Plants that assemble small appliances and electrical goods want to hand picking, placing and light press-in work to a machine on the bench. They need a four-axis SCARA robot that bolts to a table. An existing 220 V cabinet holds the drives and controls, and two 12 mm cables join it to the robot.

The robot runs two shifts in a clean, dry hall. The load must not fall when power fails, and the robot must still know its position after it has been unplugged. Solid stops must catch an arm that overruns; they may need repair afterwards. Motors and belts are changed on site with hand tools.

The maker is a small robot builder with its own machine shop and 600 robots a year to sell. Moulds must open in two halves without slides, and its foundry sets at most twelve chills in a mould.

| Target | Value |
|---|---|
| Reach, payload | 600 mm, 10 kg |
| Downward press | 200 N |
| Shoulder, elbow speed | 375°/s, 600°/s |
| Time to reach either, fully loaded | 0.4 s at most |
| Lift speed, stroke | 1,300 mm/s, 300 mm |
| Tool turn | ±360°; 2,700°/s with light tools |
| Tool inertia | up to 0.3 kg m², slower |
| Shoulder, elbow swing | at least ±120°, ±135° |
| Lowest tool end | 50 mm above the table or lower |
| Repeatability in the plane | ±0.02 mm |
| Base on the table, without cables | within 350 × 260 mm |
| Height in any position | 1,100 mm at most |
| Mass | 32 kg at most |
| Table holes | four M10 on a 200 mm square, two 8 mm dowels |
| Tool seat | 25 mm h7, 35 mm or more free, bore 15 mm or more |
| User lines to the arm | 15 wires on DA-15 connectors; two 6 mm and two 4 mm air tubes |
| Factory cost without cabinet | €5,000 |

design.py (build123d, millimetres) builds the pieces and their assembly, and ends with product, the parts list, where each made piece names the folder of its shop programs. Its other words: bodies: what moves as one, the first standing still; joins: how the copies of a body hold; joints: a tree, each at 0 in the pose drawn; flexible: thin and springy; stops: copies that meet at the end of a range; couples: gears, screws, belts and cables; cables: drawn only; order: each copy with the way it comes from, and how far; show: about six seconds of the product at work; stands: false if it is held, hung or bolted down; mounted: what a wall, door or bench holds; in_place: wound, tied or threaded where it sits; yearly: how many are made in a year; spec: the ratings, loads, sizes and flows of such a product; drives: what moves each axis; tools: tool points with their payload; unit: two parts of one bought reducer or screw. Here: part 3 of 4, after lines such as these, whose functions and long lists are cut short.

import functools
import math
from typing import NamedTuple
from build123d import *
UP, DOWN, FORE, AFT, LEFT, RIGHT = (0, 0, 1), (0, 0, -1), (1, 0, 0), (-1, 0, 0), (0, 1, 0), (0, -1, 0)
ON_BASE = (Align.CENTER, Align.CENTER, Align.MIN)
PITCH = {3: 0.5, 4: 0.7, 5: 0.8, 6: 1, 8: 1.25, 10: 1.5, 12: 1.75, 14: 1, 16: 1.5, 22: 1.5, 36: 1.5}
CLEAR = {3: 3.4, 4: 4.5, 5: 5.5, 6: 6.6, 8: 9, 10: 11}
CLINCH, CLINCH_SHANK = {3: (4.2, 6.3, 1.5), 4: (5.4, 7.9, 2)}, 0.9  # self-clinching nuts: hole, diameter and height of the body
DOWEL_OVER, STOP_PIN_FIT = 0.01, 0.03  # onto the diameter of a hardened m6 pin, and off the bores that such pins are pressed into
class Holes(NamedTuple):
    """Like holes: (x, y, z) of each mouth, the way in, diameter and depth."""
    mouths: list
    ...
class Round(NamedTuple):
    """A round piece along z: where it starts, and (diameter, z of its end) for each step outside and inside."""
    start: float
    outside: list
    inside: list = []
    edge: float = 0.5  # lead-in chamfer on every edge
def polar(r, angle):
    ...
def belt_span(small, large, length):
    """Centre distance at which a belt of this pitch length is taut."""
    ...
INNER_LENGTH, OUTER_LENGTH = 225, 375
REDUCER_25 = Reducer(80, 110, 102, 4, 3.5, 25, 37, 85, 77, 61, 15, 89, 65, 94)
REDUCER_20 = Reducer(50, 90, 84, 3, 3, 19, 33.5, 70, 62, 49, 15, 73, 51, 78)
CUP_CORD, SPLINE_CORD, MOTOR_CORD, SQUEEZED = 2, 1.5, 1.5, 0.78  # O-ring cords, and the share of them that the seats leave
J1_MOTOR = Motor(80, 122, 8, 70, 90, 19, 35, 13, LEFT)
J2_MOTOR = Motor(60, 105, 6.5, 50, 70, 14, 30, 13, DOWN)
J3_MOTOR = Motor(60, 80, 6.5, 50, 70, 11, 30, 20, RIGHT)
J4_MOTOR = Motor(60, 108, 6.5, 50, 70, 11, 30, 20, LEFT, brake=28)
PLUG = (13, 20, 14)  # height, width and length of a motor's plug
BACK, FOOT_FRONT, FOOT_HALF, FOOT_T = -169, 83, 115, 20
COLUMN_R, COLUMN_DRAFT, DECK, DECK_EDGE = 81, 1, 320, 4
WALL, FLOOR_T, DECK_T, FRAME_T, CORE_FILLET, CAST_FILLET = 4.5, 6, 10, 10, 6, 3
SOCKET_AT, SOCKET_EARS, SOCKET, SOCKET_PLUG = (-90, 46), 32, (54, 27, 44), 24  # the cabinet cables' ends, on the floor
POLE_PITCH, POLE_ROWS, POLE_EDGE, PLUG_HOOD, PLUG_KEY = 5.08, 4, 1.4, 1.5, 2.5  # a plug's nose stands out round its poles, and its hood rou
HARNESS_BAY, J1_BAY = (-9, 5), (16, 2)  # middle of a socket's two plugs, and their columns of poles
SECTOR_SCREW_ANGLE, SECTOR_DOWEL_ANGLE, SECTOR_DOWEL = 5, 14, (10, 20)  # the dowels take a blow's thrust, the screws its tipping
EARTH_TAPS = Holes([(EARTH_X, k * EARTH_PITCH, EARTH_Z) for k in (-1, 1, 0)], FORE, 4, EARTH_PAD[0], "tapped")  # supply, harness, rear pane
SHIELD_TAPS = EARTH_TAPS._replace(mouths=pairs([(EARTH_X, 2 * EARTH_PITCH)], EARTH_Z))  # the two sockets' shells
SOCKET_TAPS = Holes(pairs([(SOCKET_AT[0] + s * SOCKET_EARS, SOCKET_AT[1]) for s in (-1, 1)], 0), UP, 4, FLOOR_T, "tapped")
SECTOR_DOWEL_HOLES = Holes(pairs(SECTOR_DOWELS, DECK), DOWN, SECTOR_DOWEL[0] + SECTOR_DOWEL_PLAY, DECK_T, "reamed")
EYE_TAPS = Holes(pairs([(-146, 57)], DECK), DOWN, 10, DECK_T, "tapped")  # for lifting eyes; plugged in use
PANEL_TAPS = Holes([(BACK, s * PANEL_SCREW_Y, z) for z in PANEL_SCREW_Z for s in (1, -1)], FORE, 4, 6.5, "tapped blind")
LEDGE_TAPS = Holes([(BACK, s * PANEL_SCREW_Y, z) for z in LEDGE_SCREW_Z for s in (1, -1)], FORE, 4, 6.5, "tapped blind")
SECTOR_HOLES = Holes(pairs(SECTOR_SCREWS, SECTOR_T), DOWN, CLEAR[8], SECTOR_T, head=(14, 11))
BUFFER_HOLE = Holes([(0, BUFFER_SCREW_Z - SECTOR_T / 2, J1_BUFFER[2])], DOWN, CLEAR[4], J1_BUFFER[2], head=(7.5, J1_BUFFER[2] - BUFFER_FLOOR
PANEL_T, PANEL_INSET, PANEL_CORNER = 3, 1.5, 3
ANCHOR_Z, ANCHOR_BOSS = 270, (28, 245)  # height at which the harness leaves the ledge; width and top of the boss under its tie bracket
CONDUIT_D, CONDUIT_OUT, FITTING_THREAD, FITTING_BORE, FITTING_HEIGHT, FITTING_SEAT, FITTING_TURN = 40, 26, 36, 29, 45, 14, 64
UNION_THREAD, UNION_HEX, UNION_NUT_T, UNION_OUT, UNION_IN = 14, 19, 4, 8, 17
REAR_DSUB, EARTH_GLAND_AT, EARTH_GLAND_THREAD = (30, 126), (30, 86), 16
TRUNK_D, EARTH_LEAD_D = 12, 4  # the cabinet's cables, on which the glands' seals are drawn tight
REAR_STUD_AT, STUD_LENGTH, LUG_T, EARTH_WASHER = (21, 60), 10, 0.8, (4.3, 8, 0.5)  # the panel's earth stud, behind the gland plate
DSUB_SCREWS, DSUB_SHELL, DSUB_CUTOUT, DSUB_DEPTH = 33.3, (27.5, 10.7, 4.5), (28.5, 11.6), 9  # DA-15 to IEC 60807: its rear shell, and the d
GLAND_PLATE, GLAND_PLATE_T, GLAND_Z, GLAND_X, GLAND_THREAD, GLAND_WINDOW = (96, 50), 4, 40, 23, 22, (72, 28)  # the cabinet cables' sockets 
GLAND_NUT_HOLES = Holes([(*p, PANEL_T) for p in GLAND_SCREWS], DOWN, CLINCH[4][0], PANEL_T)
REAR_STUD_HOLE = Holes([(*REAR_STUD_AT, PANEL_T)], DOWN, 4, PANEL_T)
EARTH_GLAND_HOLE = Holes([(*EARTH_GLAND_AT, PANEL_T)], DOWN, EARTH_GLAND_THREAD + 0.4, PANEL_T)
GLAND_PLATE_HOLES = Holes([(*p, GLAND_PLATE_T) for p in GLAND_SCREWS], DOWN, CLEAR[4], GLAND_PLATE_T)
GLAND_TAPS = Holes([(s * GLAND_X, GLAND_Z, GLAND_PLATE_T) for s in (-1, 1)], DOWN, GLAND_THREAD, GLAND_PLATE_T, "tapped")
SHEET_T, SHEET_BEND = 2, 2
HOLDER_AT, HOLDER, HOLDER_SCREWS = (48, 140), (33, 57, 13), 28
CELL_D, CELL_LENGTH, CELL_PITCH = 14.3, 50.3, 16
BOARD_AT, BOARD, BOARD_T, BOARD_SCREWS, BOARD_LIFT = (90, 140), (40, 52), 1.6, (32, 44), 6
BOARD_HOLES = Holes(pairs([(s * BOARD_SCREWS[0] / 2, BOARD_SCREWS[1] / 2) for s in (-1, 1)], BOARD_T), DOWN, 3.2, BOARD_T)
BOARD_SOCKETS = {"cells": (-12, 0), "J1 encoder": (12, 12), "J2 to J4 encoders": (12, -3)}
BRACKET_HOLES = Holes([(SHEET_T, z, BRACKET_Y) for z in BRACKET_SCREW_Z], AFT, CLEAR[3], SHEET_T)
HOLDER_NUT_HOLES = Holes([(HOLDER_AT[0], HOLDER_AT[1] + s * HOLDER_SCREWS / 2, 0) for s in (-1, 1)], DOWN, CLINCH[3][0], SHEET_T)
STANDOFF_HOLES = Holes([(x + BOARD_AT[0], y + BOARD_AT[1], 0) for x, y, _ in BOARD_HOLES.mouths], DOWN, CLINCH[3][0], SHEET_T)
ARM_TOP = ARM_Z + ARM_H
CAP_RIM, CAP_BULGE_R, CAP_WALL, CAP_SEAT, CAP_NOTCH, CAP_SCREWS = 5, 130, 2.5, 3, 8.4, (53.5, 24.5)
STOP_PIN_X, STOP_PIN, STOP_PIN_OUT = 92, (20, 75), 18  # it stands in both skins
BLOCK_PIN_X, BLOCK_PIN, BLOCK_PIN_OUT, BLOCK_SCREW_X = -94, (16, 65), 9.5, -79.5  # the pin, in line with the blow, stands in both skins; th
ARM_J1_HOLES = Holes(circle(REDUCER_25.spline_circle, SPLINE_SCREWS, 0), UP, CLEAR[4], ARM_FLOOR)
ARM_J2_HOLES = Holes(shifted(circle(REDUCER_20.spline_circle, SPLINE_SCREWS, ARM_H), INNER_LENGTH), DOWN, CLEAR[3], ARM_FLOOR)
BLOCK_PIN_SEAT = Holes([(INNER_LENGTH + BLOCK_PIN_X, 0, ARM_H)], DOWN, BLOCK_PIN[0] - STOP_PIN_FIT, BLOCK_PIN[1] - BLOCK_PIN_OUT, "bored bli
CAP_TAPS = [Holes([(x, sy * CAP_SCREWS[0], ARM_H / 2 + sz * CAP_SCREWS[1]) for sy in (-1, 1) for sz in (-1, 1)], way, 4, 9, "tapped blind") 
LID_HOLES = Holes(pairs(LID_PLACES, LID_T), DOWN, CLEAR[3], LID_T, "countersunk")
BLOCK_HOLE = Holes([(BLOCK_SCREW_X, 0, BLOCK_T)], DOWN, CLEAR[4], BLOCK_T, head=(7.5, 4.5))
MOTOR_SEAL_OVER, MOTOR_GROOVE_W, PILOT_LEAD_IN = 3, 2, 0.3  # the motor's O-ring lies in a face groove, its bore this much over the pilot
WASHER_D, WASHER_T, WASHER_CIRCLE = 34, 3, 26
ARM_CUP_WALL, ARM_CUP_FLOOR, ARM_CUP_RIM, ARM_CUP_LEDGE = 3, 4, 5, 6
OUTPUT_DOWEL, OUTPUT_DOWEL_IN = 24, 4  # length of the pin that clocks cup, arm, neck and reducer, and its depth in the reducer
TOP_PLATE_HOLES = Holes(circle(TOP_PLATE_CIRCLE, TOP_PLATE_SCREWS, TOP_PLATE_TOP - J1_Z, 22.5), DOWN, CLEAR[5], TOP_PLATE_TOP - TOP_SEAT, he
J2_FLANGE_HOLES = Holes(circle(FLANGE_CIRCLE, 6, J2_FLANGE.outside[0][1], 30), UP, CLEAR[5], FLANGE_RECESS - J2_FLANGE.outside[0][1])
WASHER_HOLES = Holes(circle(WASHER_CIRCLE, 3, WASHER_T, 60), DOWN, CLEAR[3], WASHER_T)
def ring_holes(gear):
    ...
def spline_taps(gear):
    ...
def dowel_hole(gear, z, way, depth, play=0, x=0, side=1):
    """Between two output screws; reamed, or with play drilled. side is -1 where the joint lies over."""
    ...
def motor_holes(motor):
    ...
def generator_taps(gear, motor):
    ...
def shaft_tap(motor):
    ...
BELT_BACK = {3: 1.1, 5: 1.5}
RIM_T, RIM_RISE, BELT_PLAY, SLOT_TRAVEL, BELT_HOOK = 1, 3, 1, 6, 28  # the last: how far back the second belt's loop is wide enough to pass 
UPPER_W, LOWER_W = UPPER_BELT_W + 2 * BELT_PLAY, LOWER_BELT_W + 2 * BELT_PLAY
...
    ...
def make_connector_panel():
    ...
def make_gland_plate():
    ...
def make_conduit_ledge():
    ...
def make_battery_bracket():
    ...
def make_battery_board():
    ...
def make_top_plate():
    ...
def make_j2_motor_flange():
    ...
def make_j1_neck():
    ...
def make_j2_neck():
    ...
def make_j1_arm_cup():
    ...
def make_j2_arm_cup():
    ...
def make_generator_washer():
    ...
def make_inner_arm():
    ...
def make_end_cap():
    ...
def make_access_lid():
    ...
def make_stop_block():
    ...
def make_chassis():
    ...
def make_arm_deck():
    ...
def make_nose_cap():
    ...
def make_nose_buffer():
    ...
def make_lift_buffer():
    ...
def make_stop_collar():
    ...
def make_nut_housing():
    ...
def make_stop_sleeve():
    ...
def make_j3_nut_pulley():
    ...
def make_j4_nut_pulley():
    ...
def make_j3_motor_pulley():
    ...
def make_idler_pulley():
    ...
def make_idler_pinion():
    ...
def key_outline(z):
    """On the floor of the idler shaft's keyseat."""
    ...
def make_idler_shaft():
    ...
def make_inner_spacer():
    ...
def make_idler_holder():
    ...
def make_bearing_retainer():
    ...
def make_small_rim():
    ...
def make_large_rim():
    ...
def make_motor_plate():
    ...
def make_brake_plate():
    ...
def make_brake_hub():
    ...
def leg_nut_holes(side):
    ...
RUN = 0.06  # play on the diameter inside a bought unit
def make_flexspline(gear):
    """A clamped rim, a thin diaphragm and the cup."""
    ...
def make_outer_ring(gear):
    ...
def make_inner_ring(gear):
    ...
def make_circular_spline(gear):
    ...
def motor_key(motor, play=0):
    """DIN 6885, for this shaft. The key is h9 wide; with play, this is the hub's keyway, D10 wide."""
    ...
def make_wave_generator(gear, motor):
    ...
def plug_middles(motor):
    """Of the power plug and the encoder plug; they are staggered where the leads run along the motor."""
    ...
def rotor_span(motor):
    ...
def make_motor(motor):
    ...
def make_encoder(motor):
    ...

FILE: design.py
def make_rotor(motor):
    with BuildPart() as part:
        turn(Round(12 - motor.length, [(motor.shaft_d - 0.01, motor.shaft_length)]))
        barrel(motor.side / 2, *rotor_span(motor))
        barrel(motor.side / 2, 12 - motor.length, 14 - motor.length)  # the encoder's disc
        slab(motor_key(motor), motor.shaft_length - 1 - motor.key_length, motor.shaft_length - 1)
        drill(shaft_tap(motor))
    return part.part


def spline_grooves(d):
    with BuildSketch() as sketch:
        with PolarLocations(SHAFT_D / 2 - GROOVE_DEPTH + GROOVE_D / 2, 4, 45):
            Circle(d / 2)
    return sketch.sketch


def make_shaft():
    with BuildPart() as part:
        turn(Round(0, [(SHAFT_D - 0.01, SHAFT_LENGTH)], [(SHAFT_BORE, SHAFT_LENGTH)]))
        slab(spline_grooves(GROOVE_D), 0, SHAFT_LENGTH, Mode.SUBTRACT)
        start, length, depth = TOOL_FLAT
        slab(oblong(20, 4, at=(0, SHAFT_D / 2 - depth + 2)), start, start + length, Mode.SUBTRACT)
        with Locations(*[Plane((0, -SHAFT_D / 2, z), z_dir=LEFT).location for z in (start + length / 2, HOME_DIMPLE)]):
            Cone(2, 0, 2, align=ON_BASE, mode=Mode.SUBTRACT)
        slab(annulus(*SHAFT_RING[:2]), SHAFT_LENGTH - STOP_RECESS[1], SHAFT_LENGTH - SHAFT_RING_LAND, Mode.SUBTRACT)
    return part.part


NUT_TRACKS = (-NUT_BODY_T + 5, NUT_FLANGE_T - 5)


def make_nut_ring():
    with BuildPart() as part:
        turn(Round(-NUT_BODY_T, [(NUT_BODY - 0.02, 0), (NUT_FLANGE, NUT_FLANGE_T)], [(NUT_RACE + RUN, NUT_FLANGE_T)]))
        for z in NUT_TRACKS:
            ball_track(NUT_RACE, z, 2 + RUN, Mode.SUBTRACT)
        drill(NUT_RING_HOLES)
    return part.part


def make_spline_nut():
    face = SPLINE_NUT_TAPS.mouths[0][2]
    with BuildPart() as part:
        turn(Round(face - 70, [(NUT_BARREL, -NUT_BODY_T), (NUT_RACE, face), (NUT_SPIGOT - 0.02, face + 4)], [(SHAFT_D + RUN, face + 4)]))
        for z in NUT_TRACKS:
            ball_track(NUT_RACE, z, 2, Mode.ADD)
        slab(spline_grooves(GROOVE_D - RUN), face - 65, face - 5)
        drill(SPLINE_NUT_TAPS)
    return part.part


def make_screw_nut():
    face = SCREW_NUT_TAPS.mouths[0][2]
    with BuildPart() as part:
        turn(Round(face - 4, [(NUT_SPIGOT - 0.02, face), (NUT_RACE, NUT_FLANGE_T), (NUT_BARREL, face + 55)], [(SHAFT_D + RUN, face + 55)]))
        for z in NUT_TRACKS:
            ball_track(NUT_RACE, z, 2, Mode.ADD)
        drill(SCREW_NUT_TAPS)
    return part.part


def make_brake():
    body, length, flange, flange_t = BRAKE
    disc = BRAKE_HUB_Z + 0.5 - BRAKE_Z
    bore = [(27, disc - RUN), (body - 7, disc + BRAKE_DISC_T + RUN), (27, 0)]
    return round_piece(Round(-length, [(body, -flange_t), (flange, 0)], bore, 0.3), BRAKE_HOLES)


def make_brake_disc():
    with BuildPart() as part:
        barrel(BRAKE[0] - 8, 0, BRAKE_DISC_T)
        slab(oblong(BRAKE_HUB_SQUARE + 0.06, BRAKE_HUB_SQUARE + 0.06), 0, BRAKE_DISC_T, Mode.SUBTRACT)
    return part.part


def make_belt(small, large, length, width):
    """From the small pulley at the origin along +x; drawn without the teeth that lie in the pulleys' grooves."""
    back, apart = BELT_BACK[small.pitch], belt_span(small, large, length)
    with BuildPart() as part:
        slab(two_circles(small.d / 2 + back, large.d / 2 + back, apart), 0, width)
        slab(two_circles(small.d / 2, large.d / 2, apart), 0, width, Mode.SUBTRACT)
    return part.part


# ================================================================ bought: fittings and small parts
def ring(bore, d, t):
    return round_piece(Round(0, [(d, t)], [(bore, t)], 0))


def make_o_ring(bore, cord):
    with BuildPart() as part:
        Torus((bore + cord) / 2, cord / 2)
    return part.part


def make_bearing_ring(bore, d, width, race, outer):
    """The balls are drawn as a ridge of the outer ring."""
    with BuildPart() as part:
        turn(Round(0, [(d if outer else race, width)], [(race + RUN if outer else bore, width)], 0.3 * outer))
        ball_track(race + RUN, width / 2, 0.7 + RUN * (not outer), Mode.ADD if outer else Mode.SUBTRACT)
    return part.part


def make_snap_ring(bore, d, t):
    with BuildPart() as part:
        add(ring(bore, d, t))
        slab(oblong(d / 2, d / 12, at=(d / 2, 0)), 0, t, Mode.SUBTRACT)
    return part.part


def make_dowel(d, length):
    return round_piece(Round(0, [(d, length)], [], min(0.1 * d, 0.6)))


def make_pull_dowel(d, length):
    """With a thread in its lower end, by which it is pulled."""
    return round_piece(Round(0, [(d + DOWEL_OVER, length)], [], 1), Holes([(0, 0, 0)], UP, d // 2, 0.8 * d, "tapped blind"))


def make_key():
    with BuildPart() as part:
        extrude(key_outline(0), KEY[1], dir=FORE)
    return part.part


def make_conduit_clip():
    with BuildPart() as part:
        turn(Round(28.5, [(46, 33.5)], [(43, 33.5)], 0))
        with PolarLocations(22, 4):
            with Locations(Pos(0, 0, 31) * Rot(0, 90, 0)):
                add(Solid.extrude(oblong(4.5, 12, 2).face(), (0, 0, 4)))
        barrel(43, 28, 34, mode=Mode.SUBTRACT)
    return part.part


def make_conduit_fitting():
    with BuildPart() as part:
        turn(Round(-11, [(FITTING_THREAD, 0), (49.5, FITTING_HEIGHT)], [], 0.8))
        slab(hexagon(50), 0, 12)
        with PolarLocations(23, 4):
            with Locations((0, 0, 31)):
                Box(5, 15, 12)
        barrel(FITTING_BORE, -11, FITTING_SEAT, mode=Mode.SUBTRACT)
        barrel(CONDUIT_D + 0.6, FITTING_SEAT, FITTING_HEIGHT, mode=Mode.SUBTRACT)
        add(make_conduit_clip(), mode=Mode.SUBTRACT)
    return part.part


def make_cable_gland():
    with BuildPart() as part:
        barrel(GLAND_THREAD, -8, 6)
        slab(hexagon(27), 0, 4)
        slab(hexagon(27), 5.5, 13)
        revolve(polygon([(0, 13), (13, 13), (13, 19, 4), (0, 19)], Plane.XZ), Axis.Z)
        barrel(14, -8, 19, mode=Mode.SUBTRACT)
        add(Pos(0, 0, 4) * ring(TRUNK_D, 14, 8))
    return part.part


def make_earth_gland():
    with BuildPart() as part:
        barrel(EARTH_GLAND_THREAD, -8, 0)
        slab(hexagon(20), 0, 3.5)
        turn(Round(3.5, [(16, 7)], [], 1))
        barrel(7, -8, 7, mode=Mode.SUBTRACT)
        add(ring(EARTH_LEAD_D, 7, 4))
    return part.part


def make_air_union(tube):
    """z = 0 lies on the panel's back."""
    with BuildPart() as part:
        slab(hexagon(UNION_HEX), -4, 0)
        turn(Round(-UNION_IN, [(12, -4), (UNION_THREAD, UNION_OUT), (tube + 7, UNION_OUT + 1.5 * tube - 3)]))
        barrel(tube + 0.2, -UNION_IN, 20, mode=Mode.SUBTRACT)
        if tube == 4:
            add(Pos(0, 0, UNION_OUT + 3) * make_release_ring(), mode=Mode.SUBTRACT)
    return part.part


def make_release_ring():
    return round_piece(Round(-5, [(7, -3.5), (6, 0), (10.5, 3.5)], [(4.2, 3.5)], 0))


def make_nut(across, thread, t):
    with BuildPart() as part:
        slab(hexagon(across), 0, t)
        barrel(thread, 0, t, mode=Mode.SUBTRACT)
    return part.part


def make_clinch_nut(thread):
    hole, d, height = CLINCH[thread]
    return round_piece(Round(-CLINCH_SHANK, [(hole, 0), (d, height)], [(thread, height)], 0))


def make_earth_stud():
    """Self-clinching; its head lies flush in the sheet's far face, at z = 0."""
    return round_piece(Round(0, [(4, STUD_LENGTH)], [], 0))


def keyed(length, width, code=1, x=0):
    """A plug's section, with one corner cut off: the upper one (1) or the lower one (-1)."""
    a, b, cut = length / 2, width / 2, min(length / 3, width / 3, PLUG_KEY)
    return polygon([(x + u, code * v) for u, v in ((-a, -b), (a, -b), (a, b - cut), (a - cut, b), (-a, b))][::code])


def make_user_plug():
    with BuildPart() as part:
        slab(keyed(DSUB_SHELL[0] - 4, DSUB_SHELL[1] - 3), -DSUB_DEPTH, -1)
    return part.part


def make_dsub():
    with BuildPart() as part:
        slab(oblong(39.1, 12.5, 1.5), 0, 1)
        slab(polygon([(-11.3, -4, 2), (11.3, -4, 2), (12.8, 4, 2), (-12.8, 4, 2)]), 1, 6.5)
        slab(oblong(*DSUB_SHELL[:2], 2.5), -DSUB_SHELL[2], 0)
        add(make_user_plug(), mode=Mode.SUBTRACT)
        drill(Holes([(s * DSUB_SCREWS / 2, 0, 1) for s in (-1, 1)], DOWN, 3.1, 1))
        drill(Holes([(2.74 * (k - (n - 1) / 2), y, 6.5) for n, y in ((8, 1.42), (7, -1.42)) for k in range(n)], DOWN, 1.1, 4))
    return part.part


def make_standoff(across, thread, length, stud, tapped):
    """A hexagon from z = 0 up, with a stud below it."""
    with BuildPart() as part:
        slab(hexagon(across), 0, length)
        turn(Round(-stud, [(thread, 1)], [], 0.3))
        barrel(thread, length - tapped, length, mode=Mode.SUBTRACT)
    return part.part


def make_device_plug():
    with BuildPart() as part:
        slab(keyed(5, 4), -14, -6)
    return part.part


def make_panel_device(head):
    """An 8 mm lamp or push button; z = 0 lies on the panel."""
    with BuildPart() as part:
        turn(Round(-9, [(8, 0), (10.5, 1.5), (6.5, head)], [], 0.4))
        add(make_device_plug(), mode=Mode.SUBTRACT)
    return part.part


def plug_nose(columns, grow=0):
    return [count * POLE_PITCH + 2 * (POLE_EDGE + grow) for count in (columns, POLE_ROWS)]


def make_harness_socket(code):
    """Coded 1 for power and -1 for the encoders."""
    with BuildPart() as part:
        slab(oblong(*SOCKET[:2], 3), 0, SOCKET[2])
        slab(oblong(2 * SOCKET_EARS + 10, 12, 4), 0, 3)
        for x, columns in (HARNESS_BAY, J1_BAY):
            slab(keyed(*plug_nose(columns, 0.05), code, x), SOCKET[2] - 12, SOCKET[2], Mode.SUBTRACT)
        drill(Holes([(s * SOCKET_EARS, 0, 3) for s in (-1, 1)], DOWN, CLEAR[4], 3))
    return part.part


def make_harness_plug(code, bay):
    """Its metal hood clamps the leads' braids, and seats on the socket's shell."""
    x, columns = bay
    with BuildPart() as part:
        slab(oblong(*plug_nose(columns, PLUG_HOOD), 2, (x, 0)), SOCKET[2], SOCKET[2] + SOCKET_PLUG)
        slab(keyed(*plug_nose(columns), code, x), SOCKET[2] - 11, SOCKET[2])
        with Locations((x, 0, SOCKET[2] - 11)):
            with GridLocations(POLE_PITCH, POLE_PITCH, columns, POLE_ROWS):
                Cylinder(1.25, 9, align=ON_BASE, mode=Mode.SUBTRACT)
    return part.part


def make_brake_plug():
    length, width, height = BRAKE_SOCKET
    with BuildPart() as part:
        slab(oblong(length, width, 1), height, height + 8)
        slab(keyed(length - 3, width - 3), height - 6, height)
    return part.part


def make_brake_socket():
    length, width, height = BRAKE_SOCKET
    with BuildPart() as part:
        slab(oblong(length, width, 1), 0, height)
        slab(slots([(BRAKE_SOCKET_EAR / 2, 0)], width - 1, BRAKE_SOCKET_EAR), 0, 2)
        add(make_brake_plug(), mode=Mode.SUBTRACT)
        barrel(CLEAR[3], 0, 2, (BRAKE_SOCKET_EAR, 0), Mode.SUBTRACT)
    return part.part


def make_cell_holder():
    with BuildPart() as part:
        slab(oblong(*HOLDER[:2], 1.5), 0, HOLDER[2] - 2)
        with Locations(*[(s * CELL_PITCH / 2, 0, CELL_D / 2 + 1.5) for s in (-1, 1)]):
            Cylinder(CELL_D / 2, CELL_LENGTH, rotation=(90, 0, 0), mode=Mode.SUBTRACT)
        drill(Holes([(0, s * HOLDER_SCREWS / 2, HOLDER[2]) for s in (-1, 1)], DOWN, CLEAR[3], HOLDER[2], head=(6.5, HOLDER[2] - 2)))
    return part.part


def make_cell():
    return round_piece(Round(0, [(CELL_D, CELL_LENGTH - 1.2), (5.1, CELL_LENGTH)], [], 0.4))


def make_harness_tie():
    """Round the harness and the neck of the tie bracket."""
    width, t = TIE_BAND
    with BuildPart() as part:
        for grow, mode in ((t, Mode.ADD), (0, Mode.SUBTRACT)):
            side = [polar(TIE_R + grow, 42), (TIE_WIDTHS[2] / 2 + grow / 2, TIE_Y + SHEET_T + grow)]
            barrel(2 * (TIE_R + grow), -width, 0, mode=mode)
            slab(polygon([(0, 0), *side, *((-x, y) for x, y in side[::-1])]), -width, 0, mode)
        slab(oblong(6, 5, 1, (0, -TIE_R - 3)), -width, 0)
    return part.part


def make_earth_lug():
    with BuildPart() as part:
        barrel(8, 0, LUG_T)
        slab(oblong(10, 4.5, at=(5, 0)), 0, LUG_T)
        slab(oblong(7, 4.5, 1, (10.5, 0)), 0, 4.5)
        barrel(4.3, 0, LUG_T, mode=Mode.SUBTRACT)
    return part.part


@functools.cache
def make_screw(standard, d, length):
    with BuildPart() as part:
        if standard == "ISO4762":
            head = {3: 5.5, 4: 7, 5: 8.5, 6: 10, 8: 13, 10: 16}[d]
            side, top = [(d / 2, 0), (head / 2, 0), (head / 2, 0.9 * d), (0.45 * head, d)], d
        elif standard == "ISO7380":
            side, top = [(d / 2, 0), (0.95 * d, 0), (0.95 * d, 0.08 * d), (0.86 * d, 0.22 * d), (0.4 * d, 0.55 * d)], 0.55 * d
        elif standard == "ISO10642":
            side, top = [(d / 2, -0.62 * d), (1.12 * d, 0)], 0
        else:
            side, top = [(d / 2, 0)], 0
        revolve(polygon([(0, -length), (0.38 * d, -length), (d / 2, 0.12 * d - length), *side, (0, top)], Plane.XZ), Axis.Z)
        key = {"ISO4762": {3: 2.5, 4: 3, 5: 4, 6: 5, 8: 6, 10: 8}, "ISO4026": {3: 1.5, 4: 2}, "ISO4017": {4: 7}}.get(standard, {3: 2, 4: 2.5})[d]
        if standard == "ISO4017":
            slab(hexagon(key), 0, 0.7 * d)
        else:
            slab(hexagon(key), top - (0.55 if standard == "ISO4762" else 0.35) * d, top, Mode.SUBTRACT)
    return part.part


# ================================================================ screws
def heads(frame, holes, over=0):
    """Places for screws in these holes, whose heads bear this far outside the mouths; a counterbore sinks them."""
    sunk = holes.head[1] if holes.head else 0
    return [frame * Plane(Vector(p) + Vector(holes.way) * (sunk - over), z_dir=-Vector(holes.way)).location for p in holes.mouths]


def far_heads(frame, holes, over=0):
    """The same, for screws that go in from the holes' other end."""
    return [frame * Plane(Vector(p) + Vector(holes.way) * (holes.depth + over), z_dir=holes.way).location for p in holes.mouths]


def set_screws(frame, patterns, length):
    """With their tips on the motor's shaft."""
    return [heads(frame, h, J3_MOTOR.shaft_d / 2 + length - math.hypot(*h.mouths[0][:2]))[0] for h in patterns]


def washer_place(joint, gear, motor):
    return joint * Pos(0, 0, motor.shaft_length - gear.floor)


J1_WASHER = washer_place(J1 * Rot(0, 0, 90), REDUCER_25, J1_MOTOR)
J2_WASHER = washer_place(J2 * Rot(0, 0, 180), REDUCER_20, J2_MOTOR)
J3_HUB, J4_HUB = J3_AXIS * Rot(0, 0, 90), J4_AXIS * Rot(0, 0, -90)  # x points to the key of the motor's shaft
PLATES = [axis * Pos(0, 0, PLATE_Z) for axis in (J3_AXIS, J4_AXIS)]
TENSION_LENGTH = 30
TENSION_PROUD = TENSION_LENGTH - (PLATE_POST_X[0] - POST_HEX / 2 - TAB_X + PLATE_T)
HOLDER_PLACE, JACK_PROUD = IDLER * Pos(0, 0, CHASSIS_TOP), TENSION_LENGTH - (JACK_PIN_X - JACK_PIN[0] / 2 - LUG_X[0])
BRAKE_PLATE_PLACE, BRAKE_SOCKET_PLACE = J3_AXIS * Pos(0, 0, CHASSIS_TOP), J3_AXIS * Pos(*BRAKE_SOCKET_AT, CHASSIS_TOP) * Rot(0, 0, 90)
OVER_LUG = LUG_T + EARTH_WASHER[2]
CAP, BUTTON, SUNK, GRUB, HEX = "ISO4762", "ISO7380", "ISO10642", "ISO4026", "ISO4017"
# Socket cap screws are of class 12.9. Every screw that goes into a drive, a stop or a collar takes medium threadlocker.
SCREWS = {  # standard, thread, length and places
    "J1 motor screw": (CAP, 5, 16, heads(J1_MOTOR_PLACE, motor_holes(J1_MOTOR))),
    "J1 reducer screw": (CAP, 4, 35, heads(J1, ring_holes(REDUCER_25))),
    "J1 shaft screw": (CAP, 4, 12, [J1_WASHER * Pos(0, 0, WASHER_T)]),
    "J1 washer screw": (CAP, 3, 10, heads(J1_WASHER, WASHER_HOLES)),
    "J1 output screw": (CAP, 4, 25, far_heads(INNER, ARM_J1_HOLES, ARM_CUP_FLOOR)),
    "Top plate screw": (CAP, 5, 20, heads(J1, TOP_PLATE_HOLES)),
    "Sector screw": (CAP, 8, 20, heads(Pos(0, 0, DECK), SECTOR_HOLES)),
    "Buffer screw": (CAP, 4, 12, [heads(Pos(0, 0, DECK) * end, BUFFER_HOLE)[0] for end in SECTOR_ENDS]),
    "Eye plug": (CAP, 10, 12, heads(HOME, EYE_TAPS)),
    "Base earth screw": (CAP, 4, 10, heads(HOME, EARTH_TAPS, OVER_LUG)),
    "Shield earth screw": (CAP, 4, 10, heads(HOME, SHIELD_TAPS, OVER_LUG)),
    "Socket screw": (CAP, 4, 8, far_heads(HOME, SOCKET_TAPS, 3)),
    "Ledge screw": (BUTTON, 4, 8, heads(HOME, LEDGE_TAPS, PANEL_T)),
    "Panel screw": (BUTTON, 4, 8, heads(HOME, PANEL_TAPS, PANEL_T)),
    "Gland plate screw": (BUTTON, 4, 10, heads(GLANDS, GLAND_PLATE_HOLES)),
    "Bracket screw": (CAP, 3, 5, heads(WEB, BRACKET_HOLES)),
    "Cell holder screw": (BUTTON, 3, 6, heads(WEB, HOLDER_NUT_HOLES, 2)),
    "Board screw": (BUTTON, 3, 6, heads(BOARD_PLACE, BOARD_HOLES)),

    "Block screw": (CAP, 4, 12, heads(Pos(INNER_LENGTH, 0, ARM_TOP), BLOCK_HOLE)),
    "Lid screw": (SUNK, 3, 8, [p for lid in LIDS for p in heads(lid, LID_HOLES)]),
    "Cap screw": (CAP, 4, 10, [p for h in CAP_TAPS for p in heads(INNER, h, CAP_SEAT)]),
    "J2 motor screw": (CAP, 5, 14, heads(J2_MOTOR_PLACE, motor_holes(J2_MOTOR))),
    "J2 reducer screw": (CAP, 3, 25, heads(J2, ring_holes(REDUCER_20))),
    "J2 shaft screw": (CAP, 4, 12, [J2_WASHER * Pos(0, 0, WASHER_T)]),
    "J2 washer screw": (CAP, 3, 10, heads(J2_WASHER, WASHER_HOLES)),
    "J2 output screw": (CAP, 3, 25, far_heads(INNER, ARM_J2_HOLES, ARM_CUP_FLOOR)),
    "J2 flange screw": (CAP, 5, 25, heads(J2, J2_FLANGE_HOLES)),
    "Spline ring screw": (CAP, 5, 16, heads(NOSE * Pos(0, 0, SPLINE_SEAT), NUT_RING_HOLES)),
    "Screw ring screw": (CAP, 5, 20, heads(NOSE * Pos(0, 0, SCREW_SEAT), NUT_RING_HOLES, SLEEVE_FLANGE_T)),
    "Housing screw": (CAP, 5, 16, heads(OUTER, HOUSING_TAPS, HOUSING_FLANGE_T)),
    "J4 pulley screw": (CAP, 4, 25, heads(NOSE * Pos(0, 0, LOWER_Z), face_holes(LOWER_W), RIM_T)),
    "J3 pulley screw": (CAP, 4, 20, far_heads(NOSE * Pos(0, 0, UPPER_Z), face_holes(UPPER_W), RIM_T)),
    "Nose cap screw": (CAP, 3, 10, heads(NOSE * Pos(0, 0, BOSS_BOTTOM), NOSE_CAP_HOLES)),
    "Collar screw": (CAP, 4, 16, [p for stop in STOPS for p in heads(stop, STOP_HOLE)]),
    "Retainer screw": (BUTTON, 3, 8, heads(HOLDER_PLACE, RETAINER_TAPS, RETAINER_T)),
    "Idler rim screw": (BUTTON, 4, 8, heads(IDLER * Pos(0, 0, UPPER_Z), IDLER_RIM_TAPS, RIM_T)[::2] + far_heads(IDLER * Pos(0, 0, UPPER_Z), IDLER_RIM_TAPS, RIM_T)[1::2]),
    "Idler end screw": (CAP, 5, 10, [p for h in IDLER_END_TAPS for p in heads(IDLER * Pos(0, 0, IDLER_Z), h, 0.5 + IDLER_WASHER[2])]),
    "Holder screw": (CAP, 5, 16, heads(OUTER, HOLDER_TAPS, HOLDER_T + IDLER_WASHER[2])),
    "J3 motor screw": (CAP, 5, 12, heads(J3_MOTOR_PLACE, motor_holes(J3_MOTOR))),
    "J4 motor screw": (CAP, 5, 12, heads(J4_MOTOR_PLACE, motor_holes(J4_MOTOR))),
    "J3 set screw": (GRUB, 4, 12, set_screws(J3_HUB * Pos(0, 0, UPPER_Z), J3_PULLEY_TAPS, 12)),
    "J4 set screw": (GRUB, 3, 4, set_screws(J4_HUB * Pos(0, 0, UPPER_Z), J4_PULLEY_TAPS, 4)),
    "Hub set screw": (GRUB, 3, 4, set_screws(J3_HUB * Pos(0, 0, BRAKE_HUB_Z), BRAKE_HUB_TAPS, 4)),
    "Hub end screw": (BUTTON, 4, 10, heads(J3_MOTOR_PLACE, shaft_tap(J3_MOTOR), HUB_WASHER[2])),
    "Brake socket screw": (CAP, 3, 8, heads(OUTER, BRAKE_SOCKET_TAP, 2)),
    "Brake screw": (CAP, 4, 8, heads(BRAKE_PLATE_PLACE, BRAKE_TAPS, BRAKE[3])),
    "Brake post screw": (CAP, 4, 12, heads(PLATES[0], PLATE_POST_HOLES)),
    "Deck screw": (CAP, 4, 16, heads(OUTER, ARM_DECK_HOLES)),
    "Plate screw": (CAP, 5, 12, heads(OUTER, POST_TAPS, PLATE_Z + PLATE_T - CHASSIS_TOP)),
    "Tension screw": (HEX, 4, TENSION_LENGTH, [p for plate in PLATES for p in heads(plate, TENSION_TAPS, TENSION_PROUD)] + heads(HOLDER_PLACE, JACK_TAPS, JACK_PROUD)),
    "Arm earth screw": (CAP, 4, 10, heads(OUTER, CHASSIS_EARTH_TAPS, OVER_LUG)),
    "Leg screw": (CAP, 5, 12, heads(OUTER, LEG_TAPS, LEG_T)),
    "User panel screw": (BUTTON, 4, 8, heads(USER, USER_LEG_HOLES)),
    "Swivel screw": (BUTTON, 3, 10, heads(USER, USER_SWIVEL_HOLES)),
    "Tie bracket screw": (BUTTON, 3, 8, heads(USER, TIE_HOLES) + heads(ANCHOR, TIE_HOLES)),
    "Cover screw": (BUTTON, 4, 8, heads(USER, COVER_NUT_HOLES, COVER_WALL)),
    "Chimney screw": (BUTTON, 3, 8, heads(NOSE * Pos(0, 0, SLEEVE_Z), SLEEVE_TAPS, COVER_WALL)),
}


def screws(name):
    standard, d, length, places = SCREWS[name]
    return placed(make_screw(standard, d, length), places)


def placed(piece, places):
    return [place * piece for place in places]


def seal_place(z, cord):
    """An O-ring in a seat that starts at z."""
    return Pos(0, 0, z + SQUEEZED * cord / 2)


# ================================================================ harness
BASE, INNER_ARM, OUTER_ARM = "pedestal", "inner arm", "outer arm"
CONDUIT_BENDS = [(BASE, -196, 500, 90), (BASE, -178, 658, 72), (INNER_ARM, 35, 808, 0), (INNER_ARM, 160, 772, -35)]  # x, z and heading
LANES = [polar(10.5, 36 * k) for k in range(10)] + [polar(4.2, 72 * k) for k in range(5)]  # in the conduit: toward the inside of its arch, and to the left


def rounded(body, d, corners):
    """Points and headings along straight runs, joined by bends of over three diameters' radius."""
    points = [Vector(c) for c in corners]
    ways = [(b - a).normalized() for a, b in zip(points, points[1:])]
    through = [(points[0], ways[0])]
    for corner, come, go in zip(points[1:], ways, ways[1:]):
        radius, half = 3.4 * d, math.radians(come.get_angle(go)) / 2
        if half > 0.01:
            crown = corner + (go - come).normalized() * radius * (1 / math.cos(half) - 1)
            through += [(corner - come * radius * math.tan(half), come), *[(crown, (come + go).normalized())] * (half > 0.5), (corner + go * radius * math.tan(half), go)]
    return [[body, [round(v, 2) for v in p], [round(v, 3) for v in way]] for p, way in through + [(points[-1], ways[-1])]]


def arch(inward=0, left=0):
    """The conduit's free length, or a lane in it."""
    at = lambda x, z, heading: [round(x + polar(inward, heading - 90)[0], 2), round(left, 2), round(z + polar(inward, heading - 90)[1], 2)]
    return [[body, at(*bend), [round(polar(1, bend[2])[0], 3), 0, round(polar(1, bend[2])[1], 3)]] for body, *bend in CONDUIT_BENDS]


def spot(place, x=0, y=0, z=0):
    return tuple((place * Pos(x, y, z)).position)


def conduit():
    rise = rounded(BASE, CONDUIT_D, [spot(BASE_FITTING, z=z) for z in (FITTING_SEAT + 1, FITTING_HEIGHT)])
    fall = rounded(OUTER_ARM, CONDUIT_D, [spot(ARM_FITTING, z=z) for z in (FITTING_HEIGHT, FITTING_SEAT + 1)])
    return {"d": CONDUIT_D, "finish": "#2b2b2b plastic", "through": rise + arch() + fall}


def lead(body, d, finish, corners):
    return {"d": d, "finish": finish, "through": rounded(body, d, corners)}


def harness(lane, d, finish, below, drop, above):
    """From its corners in the pedestal straight up to the tie in the ledge, through the conduit, and this far down from the swivel to its corners in the outer arm."""
    inward, left = LANES[lane]
    z = ANCHOR_Z + inward
    rise = rounded(BASE, d, [*below, (*below[-1][:2], z), (BACK + 28, left, z), spot(BASE_FITTING, inward, left, z - DECK), spot(BASE_FITTING, inward, left, FITTING_HEIGHT)])
    fall = rounded(OUTER_ARM, d, [spot(ARM_FITTING, -inward, left, FITTING_HEIGHT), spot(ARM_FITTING, -inward, left, -drop), *above])
    return {"d": d, "finish": finish, "through": rise + arch(inward, left) + fall}


def from_socket(k, x, y, bay=HARNESS_BAY):
    """On top of a plug in the power socket (0) or the encoder socket (1) on the pedestal's floor."""
    return [spot(SOCKETS[k], bay[0] + x, y, SOCKET[2] + SOCKET_PLUG)]


def from_j1_plug(k, y, top):
    pin = from_socket(k, 0, y, J1_BAY)[0]
    return [pin, (*pin[:2], top)]


def into_plug(place, motor, k, run):
    """The last straight of a lead into a motor's power plug (0) or encoder plug (1)."""
    mouth = plug_middles(motor)[k] + Vector(motor.lead) * (PLUG[2] if motor.lead == DOWN else PLUG[1]) / 2
    return [spot(place, *(mouth + Vector(motor.lead) * run)), spot(place, *mouth)]


def into_lug(lug, run=16):
    return [spot(lug, 14 + x, 0, 2.4) for x in (run, 0)]


def from_base_lug(k):
    """Up from a lug on the earth pad, to where its lead turns forward over the cabinet's cables."""
    return into_lug(BASE_LUGS[k], 19)[::-1]


def shield_earth(k):
    """From a socket's shell to its lug on the earth pad."""
    x, y, z = into_lug(SHIELD_LUGS[k], 0)[0]
    out = math.copysign(SOCKET_AT[1] + 4, y)
    return lead(BASE, 3, EARTH, [(SOCKET_AT[0] - SOCKET[0] / 2, out, z), (x, out, z), (x, y, z)])


def backup_lead(d, pin, low, reach, socket):
    """From a plug's hood round a loop for the rear panel's travel, into a socket of the battery board."""
    x, y, z = BOARD_INS[socket][1]
    return lead(BASE, d, "red plastic", [pin, (*pin[:2], low), (reach, pin[1], low), (reach, pin[1], z), (x, pin[1], z), (x, y, z)])


def air_line(k, lane, d):
    below = [spot(UNIONS[k], z=5 - UNION_IN), spot(UNIONS[k], z=8 * k - LOOP_REACH)]
    return harness(lane, d, "#3f8fd0 plastic", below, 50, [spot(UNIONS[k + 4], z=-47), spot(UNIONS[k + 4], z=5 - UNION_IN)])


def trunk(k):
    """A cabinet cable: past the other's socket, round a rolling loop in the pedestal's front, and back into its own. The two loops lie one over the other."""
    side, z, mouth = (1, -1)[k], TRUNK_LOOP_Z[k], SOCKET_AT[0] + SOCKET[0] / 2
    out = [(BACK - 25, GLAND_X, GLAND_Z), (BACK + 40, GLAND_X, GLAND_Z), (mouth, GLAND_X, z), (TRUNK_LOOP[0], TRUNK_LOOP[1], z)]
    return lead(BASE, TRUNK_D, "black rubber", [(x, -side * y, z) for x, y, z in out] + [(x, side * SOCKET_AT[1], z) for x in (TRUNK_LOOP[0], mouth)])


PANEL_TRAVEL, LOOP_REACH, TRUNK_LOOP, TRUNK_LOOP_Z = 120, 118, (50, 44), (20, GLAND_Z)  # all that ends on the rear panel has a loop for its travel
POWER, SIGNAL, EARTH, THIN = "#e07818 plastic", "#2f8f4f plastic", "#b5c41e plastic", "grey plastic"
BASE_LUGS = [Plane(p, x_dir=UP, z_dir=AFT).location for p in EARTH_TAPS.mouths]
SHIELD_LUGS = [Plane(p, x_dir=(0, p[1], 0), z_dir=AFT).location for p in SHIELD_TAPS.mouths]
ARM_LUGS = [OUTER * Pos(p) * Rot(0, 0, math.copysign(60, p[1])) for p in CHASSIS_EARTH_TAPS.mouths]
PANEL_LUGS = [REAR * Pos(*REAR_STUD_AT) * Rot(0, 0, 120) * OVER, USER * Pos(*USER_STUD_AT, -SHEET_T) * Rot(0, 0, 160) * OVER]
BOARD_INS = [[spot(BOARD_PLACE, *at, z) for z in (22, BOARD_T)] for at in BOARD_SOCKETS.values()]
BRAKE_LEAD = [spot(J3_AXIS, *polar(r, BRAKE_LEAD_ANGLE), BRAKE_Z - 1.5) for r in (BRAKE[2] / 2, BRAKE_SOCKET_AT[0] / polar(1, BRAKE_LEAD_ANGLE)[0])]
BRAKE_LEAD.append(spot(BRAKE_SOCKET_PLACE, -BRAKE_SOCKET[0] / 2, 0, BRAKE_Z - 1.5 - CHASSIS_TOP))

# ================================================================ lists for the product
COUNTS = {"Cable gland": 2, "Large union": 4, "Small union": 4, "Release ring": 4, "Union nut": 8, "User connector": 2, "Jack screw": 4, "Jack nut": 2, "Small clinch nut": 2, "Earth nut": 2,
          "Cell": 2, "Board standoff": 4, "End cap": 2, "Access lid": 2, "Stop collar": 2, "Large rim": 2, "Motor post": 8, "J1 buffer": 2, "Sector dowel": 2, "Jack pin": 2, "Holder washer": 4,
          "Motor plate": 2, "Lock nut": 6, "Brake post": 2, "Panel nut": 2, **{name: len(row[3]) for name, row in SCREWS.items()}}


def copies(*names):
    """Every copy of each piece; a name with its number stands for that copy."""
    return [c for name in names for c in ([name] if name.rpartition("-")[2].isdigit() else some(name, 1, COUNTS.get(name, 1)))]


def some(name, first, last):
    return [f"{name}-{k}" for k in range(first, last + 1)]


def put(way, travel, *names):
    return {"put": [c for n in names for c in ([n] if n[0] == "@" else copies(n))], "from": list(way), "travel": travel}


def first(*names):
    return {"put": copies(*names)}


def along(path, *names):
    return {"put": copies(*names), "path": path}


def group(name, *steps):
    return {"group": name, "steps": list(steps)}


def made(name, material, finish, **more):
    return {name: {"folder": name.lower().replace(" ", "_"), "material": material, "finish": finish, **more}}


def bought(name, sold_as, material, finish, grams, *threads):
    return {name: {"bought": sold_as, "material": material, "finish": finish, "grams": grams, **({"threads": list(threads)} if threads else {})}}


def thread(male, d, z0, z1):
    return {"male": male, "d": d, "pitch": PITCH.get(d, 0.75), "from": [0, 0, z0], "to": [0, 0, z1]}


def taps(holes):
    return [{"male": False, "d": holes.d, "pitch": PITCH[holes.d], "from": list(p), "to": list(Vector(p) + Vector(holes.way) * holes.depth)} for p in holes.mouths]


def motor_parts(axis, motor, rating, grams):
    name = f"AC servo motor {rating}, 220 V, 3000 rpm (6000 peak), keyed shaft with oil seal, 23-bit absolute encoder, for {axis}"
    return {**bought(f"{axis} motor", name, "aluminium", "#24262a paint", round(0.72 * grams)),
            **bought(f"{axis} encoder", name, "PBT-GF30", "black plastic", round(0.06 * grams)),
            **bought(f"{axis} rotor", name, "steel", "steel", round(0.22 * grams), *taps(shaft_tap(motor)))}


def reducer_parts(axis, gear, motor, size, grams):
    name = f"strain wave reducer size {size}, {gear.ratio}:1, hat type with crossed-roller bearing"
    return {**bought(f"{axis} flexspline", name, "steel", "steel", round(0.12 * grams)),
            **bought(f"{axis} bearing outer ring", name, "steel", "steel", round(0.35 * grams)),
            **bought(f"{axis} bearing inner ring", name, "steel", "steel", round(0.25 * grams)),
            **bought(f"{axis} circular spline", name, "steel", "blackened steel", round(0.15 * grams), *taps(spline_taps(gear))),
            **bought(f"{axis} wave generator", name, "steel", "steel", round(0.13 * grams), *taps(generator_taps(gear, motor))),
            f"{axis} motor seal": {"bought": f"ORING {motor.pilot + MOTOR_SEAL_OVER}x{MOTOR_CORD}", "material": "rubber NBR"},
            f"{axis} flexspline seal": {"bought": f"ORING {gear.cup_seal}x{CUP_CORD}", "material": "rubber NBR"},
            f"{axis} spline seal": {"bought": f"ORING {gear.spline_seal}x{SPLINE_CORD}", "material": "rubber NBR"}}


def motor_copies(axis):
    return [f"{axis} {part}" for part in ("motor", "encoder", "rotor")]


def drive_steps(axis, flange, out, washer):
    """Reducer and motor on their flange; out is the way to the reducer's output. The motor goes in last, with its wave generator on, and comes out so."""
    back = tuple(-v for v in out)
    motor = group(f"{axis} motor unit", first(*motor_copies(axis)), put(out, 45, f"{axis} wave generator"), put(out, 25, washer), put(out, 35, f"{axis} washer screw", f"{axis} shaft screw"))
    return group(f"{axis} drive", first(flange), put(out, 45, f"{axis} flexspline seal"),
                 put(out, 45, *(f"{axis} {part}" for part in ("flexspline", "bearing outer ring", "bearing inner ring", "circular spline"))), put(out, 50, f"{axis} reducer screw"),
                 put(back, 10, f"{axis} motor seal"), motor, put(back, 55, f"@{axis} motor unit"), put(back, 130, f"{axis} motor screw"))


def hinge(name, on, moves, x, limit=None):
    return {"name": name, "type": "hinge", "on": on, "moves": moves, "at": list(x), "axis": list(UP), **({"range": [-limit, limit]} if limit else {})}


WHITE, BLUE, BRIGHT, ZINC = "#d6d3d6 paint", "#1c5ed6 paint", "aluminium", "zinc steel"
CAST, BAR, SHEET, MILD, FREE_CUTTING = "aluminium A356", "aluminium 6061-T6", "aluminium 5052-H32", "mild steel S235", "free-cutting steel 11SMnPb30"
# Shaft, screw nut and spline nut are sold as one matched set, which is listed here as two units
SCREW_SPLINE, SPLINE_NUT = f"rotary ball screw {SHAFT_D} x {LEAD}, C5: hollow screw-spline shaft, and nut with its bearing ring", f"rotary ball spline nut {SHAFT_D} with its bearing ring"
CLINCHED = {"Connector panel-1": [*some("Clinch nut", 1, 6), "Earth stud-1"], "User panel-1": [*some("Clinch nut", 7, 10), "Earth stud-2"], "Left leg-1": some("Clinch nut", 11, 12),
            "Right leg-1": some("Clinch nut", 13, 14), "Battery bracket-1": copies("Small clinch nut", "Board standoff"), "Brake plate-1": copies("Brake post")}
PLATED = ("Cap screw", "Eye plug", "Buffer screw", "Shield earth screw", "Collar screw", "Tension screw", "Base earth screw", "Arm earth screw")
POWER_CONNECTOR, ENCODER_CONNECTOR = (f"shielded keyed connector for a {HARNESS_BAY[1] * POLE_ROWS}-pole and a {J1_BAY[1] * POLE_ROWS}-pole plug, pitch {POLE_PITCH}, 250 V 16 A, "
                                      f"die-cast shell and hoods with braid clamps, earth lead, coding {code}" for code in "AB")
BRAKE_CONNECTOR, USER_CONNECTOR = "keyed 2-pole connector with mounting foot, 24 V 3 A", "D-sub DA-15 socket with keyed rear plug, 15 x 0.5 A"
LAMP, PUSH_BUTTON = "8 mm indicator lamp 24 V 20 mA, with keyed plug", "8 mm momentary push button 24 V 1 A, with keyed plug"
BUFFER = "rubber NBR"
PRESSED = {"Inner arm-1": copies("J1 arm cup", "J2 arm cup", "J1 dowel", "J2 dowel", "Stop pin", "Block dowel"), "J1 neck-1": copies("J1 dowel"), "J2 neck-1": copies("J2 dowel"),
           "Stop sector-1": copies("Sector dowel"), "Arm deck-1": copies("Jack pin")}
NORMAL = tuple(USER.z_axis.direction)
UNDER = tuple(-v for v in NORMAL)


if __name__ == "__main__":
    washer, small_rim, large_rim, nut_ring = make_generator_washer(), make_small_rim(), make_large_rim(), make_nut_ring()
    fittings = [place * Rot(0, 0, FITTING_TURN) for place in (BASE_FITTING, ARM_FITTING)]
    union_faces = [place * Pos(0, 0, t) for place, t in zip(UNIONS, [PANEL_T] * 4 + [SHEET_T] * 4)]
    assembly = Compound(children=[
        HOME * make_pedestal(),  # Pedestal-1
        Pos(0, 0, DECK) * make_stop_sector(),  # Stop sector-1
        *placed(make_j1_buffer(), [Pos(0, 0, DECK) * end for end in SECTOR_ENDS]),  # J1 buffer
        *placed(make_dowel(SECTOR_DOWEL[0] + DOWEL_OVER, SECTOR_DOWEL[1]), heads(HOME, SECTOR_DOWEL_HOLES, -DECK_T)),  # Sector dowel
        REAR * make_conduit_ledge(),  # Conduit ledge-1
        REAR * make_connector_panel(),  # Connector panel-1
        GLANDS * make_gland_plate(),  # Gland plate-1
        *placed(make_cable_gland(), [GLANDS * Pos(p) for p in GLAND_TAPS.mouths]),  # Cable gland
        REAR * Pos(*EARTH_GLAND_AT, PANEL_T) * make_earth_gland(),  # Earth gland-1
        far_heads(REAR, EARTH_GLAND_HOLE)[0] * make_nut(22, EARTH_GLAND_THREAD, 5),  # Gland nut-1
        *placed(make_clinch_nut(4), far_heads(REAR, GLAND_NUT_HOLES) + far_heads(USER, COVER_NUT_HOLES) + far_heads(OUTER, leg_nut_holes(1)) + far_heads(OUTER, leg_nut_holes(-1))),  # Clinch nut
        *placed(make_air_union(6), UNIONS[0:2] + UNIONS[4:6]),  # Large union
        *placed(make_air_union(4), UNIONS[2:4] + UNIONS[6:8]),  # Small union
        *placed(make_release_ring(), [place * Pos(0, 0, UNION_OUT + 3) for place in UNIONS[2:4] + UNIONS[6:8]]),  # Release ring
        *placed(make_nut(UNION_HEX, UNION_THREAD, UNION_NUT_T), [place * Rot(0, 0, 30) for place in union_faces]),  # Union nut
        *placed(make_dsub(), DSUBS),  # User connector
        *placed(make_user_plug(), DSUBS),  # User plug
        *placed(make_standoff(4.8, 3, 5, 6, 4), [place * Pos(s * DSUB_SCREWS / 2, 0, 1) for place in DSUBS for s in (-1, 1)]),  # Jack screw
        SOCKETS[0] * make_harness_socket(1),  # Power socket-1
        SOCKETS[0] * make_harness_plug(1, HARNESS_BAY),  # Power plug-1
        SOCKETS[0] * make_harness_plug(1, J1_BAY),  # J1 power plug-1
        SOCKETS[1] * make_harness_socket(-1),  # Encoder socket-1
        SOCKETS[1] * make_harness_plug(-1, HARNESS_BAY),  # Encoder plug-1
        SOCKETS[1] * make_harness_plug(-1, J1_BAY),  # J1 encoder plug-1
        *placed(make_earth_lug(), BASE_LUGS + ARM_LUGS + PANEL_LUGS + SHIELD_LUGS),  # Earth lug
        *placed(ring(*EARTH_WASHER), [lug * Pos(0, 0, LUG_T) for lug in BASE_LUGS + ARM_LUGS + PANEL_LUGS + SHIELD_LUGS]),  # Earth washer
        *placed(make_earth_stud(), far_heads(REAR, REAR_STUD_HOLE, -PANEL_T) + far_heads(USER, USER_STUD_HOLE, -SHEET_T)),  # Earth stud
        *placed(make_nut(7, 4, 3.2), [lug * Pos(0, 0, OVER_LUG) for lug in PANEL_LUGS]),  # Earth nut
        WEB * make_battery_bracket(),  # Battery bracket-1
        WEB * Pos(*HOLDER_AT) * make_cell_holder(),  # Cell holder-1
        *placed(make_cell(), [WEB * Pos(*HOLDER_AT) * Pos(s * CELL_PITCH / 2, s * CELL_LENGTH / 2, CELL_D / 2 + 1.5) * Rot(s * 90, 0, 0) for s in (-1, 1)]),  # Cell
        *placed(make_clinch_nut(3), far_heads(WEB, HOLDER_NUT_HOLES)),  # Small clinch nut
        *placed(ring(3, CLINCH[3][0], SHEET_T + BOARD_LIFT), heads(WEB, STANDOFF_HOLES, -SHEET_T)),  # Board standoff
        BOARD_PLACE * make_battery_board(),  # Battery board-1
        *placed(make_conduit_fitting(), fittings),  # Conduit fitting
        *placed(make_conduit_clip(), fittings),  # Conduit clip

        J1 * make_top_plate(),  # Top plate-1
        J1_MOTOR_PLACE * seal_place(0, MOTOR_CORD) * make_o_ring(J1_MOTOR.pilot + MOTOR_SEAL_OVER, MOTOR_CORD),  # J1 motor seal-1
        J1_MOTOR_PLACE * make_motor(J1_MOTOR),  # J1 motor-1
        J1_MOTOR_PLACE * make_encoder(J1_MOTOR),  # J1 encoder-1
        J1_MOTOR_PLACE * make_rotor(J1_MOTOR),  # J1 rotor-1
        J1 * seal_place(-SQUEEZED * CUP_CORD, CUP_CORD) * make_o_ring(REDUCER_25.cup_seal, CUP_CORD),  # J1 flexspline seal-1
        J1 * make_flexspline(REDUCER_25),  # J1 flexspline-1
        J1 * make_outer_ring(REDUCER_25),  # J1 bearing outer ring-1
        J1 * make_inner_ring(REDUCER_25),  # J1 bearing inner ring-1
        J1 * make_circular_spline(REDUCER_25),  # J1 circular spline-1
        J1 * Rot(0, 0, 90) * make_wave_generator(REDUCER_25, J1_MOTOR),  # J1 wave generator-1
        *placed(washer, [J1_WASHER, J2_WASHER]),  # Generator washer
        J1 * seal_place(REDUCER_25.height, SPLINE_CORD) * make_o_ring(REDUCER_25.spline_seal, SPLINE_CORD),  # J1 spline seal-1
        OUTPUTS[0] * make_j1_neck(),  # J1 neck-1

        INNER * make_inner_arm(),  # Inner arm-1

        ARM_CUPS[0] * make_j1_arm_cup(),  # J1 arm cup-1
        ARM_CUPS[1] * make_j2_arm_cup(),  # J2 arm cup-1
        OUTPUTS[0] * Pos(dowel_hole(REDUCER_25, -OUTPUT_DOWEL_IN, UP, 0).mouths[0]) * make_dowel(REDUCER_25.screw, OUTPUT_DOWEL),  # J1 dowel-1
        OUTPUTS[1] * Pos(dowel_hole(REDUCER_20, -OUTPUT_DOWEL_IN, UP, 0).mouths[0]) * make_dowel(REDUCER_20.screw, OUTPUT_DOWEL),  # J2 dowel-1
        *placed(make_end_cap(), CAPS),  # End cap
        *placed(make_access_lid(), LIDS),  # Access lid
        INNER * Pos(STOP_PIN_X, 0, -STOP_PIN_OUT) * make_pull_dowel(*STOP_PIN),  # Stop pin-1
        Pos(INNER_LENGTH, 0, ARM_TOP) * make_stop_block(),  # Stop block-1
        heads(INNER, BLOCK_PIN_SEAT, BLOCK_PIN_OUT)[0] * OVER * make_pull_dowel(*BLOCK_PIN),  # Block dowel-1

        OUTPUTS[1] * make_j2_neck(),  # J2 neck-1
        J2 * seal_place(REDUCER_20.height, SPLINE_CORD) * make_o_ring(REDUCER_20.spline_seal, SPLINE_CORD),  # J2 spline seal-1
        J2 * make_circular_spline(REDUCER_20),  # J2 circular spline-1
        J2 * make_inner_ring(REDUCER_20),  # J2 bearing inner ring-1
        J2 * make_outer_ring(REDUCER_20),  # J2 bearing outer ring-1
        J2 * make_flexspline(REDUCER_20),  # J2 flexspline-1
        J2 * Rot(0, 0, 180) * make_wave_generator(REDUCER_20, J2_MOTOR),  # J2 wave generator-1
        J2 * seal_place(-SQUEEZED * CUP_CORD, CUP_CORD) * make_o_ring(REDUCER_20.cup_seal, CUP_CORD),  # J2 flexspline seal-1
        J2 * make_j2_motor_flange(),  # J2 motor flange-1
        J2_MOTOR_PLACE * seal_place(0, MOTOR_CORD) * make_o_ring(J2_MOTOR.pilot + MOTOR_SEAL_OVER, MOTOR_CORD),  # J2 motor seal-1
        J2_MOTOR_PLACE * make_motor(J2_MOTOR),  # J2 motor-1
        J2_MOTOR_PLACE * make_encoder(J2_MOTOR),  # J2 encoder-1
        J2_MOTOR_PLACE * make_rotor(J2_MOTOR),  # J2 rotor-1
        OUTER * make_chassis(),  # Chassis-1
        OUTER * make_arm_deck(),  # Arm deck-1

        NOSE * Pos(0, 0, SHAFT_Z) * make_shaft(),  # Shaft-1
        *placed(make_stop_collar(), STOPS),  # Stop collar
        STOPS[1] * Pos(0, 0, STOP_T - STOP_RECESS[1]) * make_snap_ring(*SHAFT_RING),  # Shaft ring-1
        NOSE * Pos(0, 0, BOSS_BOTTOM) * make_nose_cap(),  # Nose cap-1
        NOSE * Pos(0, 0, NOSE_CAP_Z + NOSE_LIP[1]) * make_nose_buffer(),  # Nose buffer-1
        NOSE * Pos(0, 0, SPLINE_SEAT) * nut_ring,  # Spline nut ring-1
        NOSE * Pos(0, 0, SPLINE_SEAT) * make_spline_nut(),  # Spline nut-1
        NOSE * Pos(0, 0, LOWER_Z) * make_j4_nut_pulley(),  # J4 nut pulley-1
        *placed(large_rim, [NOSE * Pos(0, 0, z) for z in (LOWER_Z - RIM_T, LOWER_Z + LOWER_W)]),  # Large rim
        NOSE * Pos(0, 0, CHASSIS_TOP) * make_nut_housing(),  # Nut housing-1
        NOSE * Pos(0, 0, SCREW_SEAT) * nut_ring,  # Screw nut ring-1
        NOSE * Pos(0, 0, SCREW_SEAT) * make_screw_nut(),  # Screw nut-1
        NOSE * Pos(0, 0, UPPER_Z) * make_j3_nut_pulley(),  # J3 nut pulley-1
        *placed(small_rim, [axis * Pos(0, 0, z) for axis in (NOSE, IDLER) for z in (UPPER_Z - RIM_T, UPPER_Z + UPPER_W)]),  # Small rim
        NOSE * Pos(0, 0, SLEEVE_Z) * make_stop_sleeve(),  # Stop sleeve-1
        NOSE * Pos(0, 0, LIFT_BUFFER_Z) * make_lift_buffer(),  # Lift buffer-1

        HOLDER_PLACE * make_idler_holder(),  # Idler holder-1
        *placed(ring(*IDLER_WASHER), heads(OUTER, HOLDER_TAPS, HOLDER_T)),  # Holder washer
        *placed(make_dowel(*JACK_PIN), heads(OUTER, JACK_PIN_HOLES, -ARM_DECK_T)),  # Jack pin
        IDLER * Pos(0, 0, BEARING_Z[0]) * make_bearing_ring(IDLER_D, *LOWER_BEARING, True),  # Pinion outer ring-1
        IDLER * Pos(0, 0, BEARING_Z[0]) * make_bearing_ring(IDLER_D, *LOWER_BEARING, False),  # Pinion inner ring-1
        IDLER * Pos(0, 0, BEARING_Z[1]) * make_bearing_ring(IDLER_D, *UPPER_BEARING, True),  # Idler outer ring-1
        IDLER * Pos(0, 0, BEARING_Z[1]) * make_bearing_ring(IDLER_D, *UPPER_BEARING, False),  # Idler inner ring-1
        IDLER * Pos(0, 0, BEARING_Z[0] + LOWER_BEARING[1]) * make_inner_spacer(),  # Inner spacer-1
        IDLER * Pos(0, 0, IDLER_HUB_Z - SHIM[2]) * ring(*SHIM),  # Idler shim-1
        IDLER * Pos(0, 0, BEARING_Z[0] - RETAINER_T) * make_bearing_retainer(),  # Bearing retainer-1
        IDLER * Pos(0, 0, IDLER_Z) * make_idler_shaft(),  # Idler shaft-1
        *placed(make_key(), [IDLER * Pos(0, 0, z) for z in KEY_Z]),  # Key
        IDLER * Pos(0, 0, LOWER_Z) * make_idler_pinion(),  # Idler pinion-1
        IDLER * Pos(0, 0, UPPER_Z) * make_idler_pulley(),  # Idler pulley-1
        *placed(ring(*IDLER_WASHER), [IDLER * Pos(0, 0, z) for z in (PINION_Z[0] - IDLER_WASHER[2], IDLER_TOP)]),  # Idler washer
        *placed(make_standoff(POST_HEX, 5, PLATE_Z - CHASSIS_TOP, 10, 10), [OUTER * Pos(p) * Rot(0, 0, 30) for p in POST_TAPS.mouths]),  # Motor post
        *placed(make_motor_plate(), PLATES),  # Motor plate
        *placed(make_nut(7, 4, 3.2), [p for plate in PLATES for p in heads(plate, TENSION_TAPS)] + heads(HOLDER_PLACE, JACK_TAPS)),  # Lock nut
        J3_MOTOR_PLACE * make_motor(J3_MOTOR),  # J3 motor-1
        J3_MOTOR_PLACE * make_encoder(J3_MOTOR),  # J3 encoder-1
        J3_MOTOR_PLACE * make_rotor(J3_MOTOR),  # J3 rotor-1
        J3_HUB * Pos(0, 0, UPPER_Z) * make_j3_motor_pulley(),  # J3 motor pulley-1
        J3_HUB * Pos(0, 0, BRAKE_HUB_Z) * make_brake_hub(),  # Brake hub-1
        J3_HUB * Pos(0, 0, BRAKE_HUB_Z - HUB_WASHER[2]) * ring(*HUB_WASHER),  # Hub washer-1
        BRAKE_PLATE_PLACE * make_brake_plate(),  # Brake plate-1
        *placed(ring(*BRAKE_POST), heads(BRAKE_PLATE_PLACE, BRAKE_POST_HOLES, -BRAKE_PLATE_T)),  # Brake post
        J3_AXIS * Pos(0, 0, BRAKE_Z) * make_brake(),  # Brake-1
        J3_HUB * Pos(0, 0, BRAKE_HUB_Z + 0.5) * make_brake_disc(),  # Brake disc-1
        BRAKE_SOCKET_PLACE * make_brake_socket(),  # Brake socket-1
        BRAKE_SOCKET_PLACE * make_brake_plug(),  # Brake plug-1
        J4_MOTOR_PLACE * make_motor(J4_MOTOR),  # J4 motor-1
        J4_MOTOR_PLACE * make_encoder(J4_MOTOR),  # J4 encoder-1
        J4_MOTOR_PLACE * make_rotor(J4_MOTOR),  # J4 rotor-1
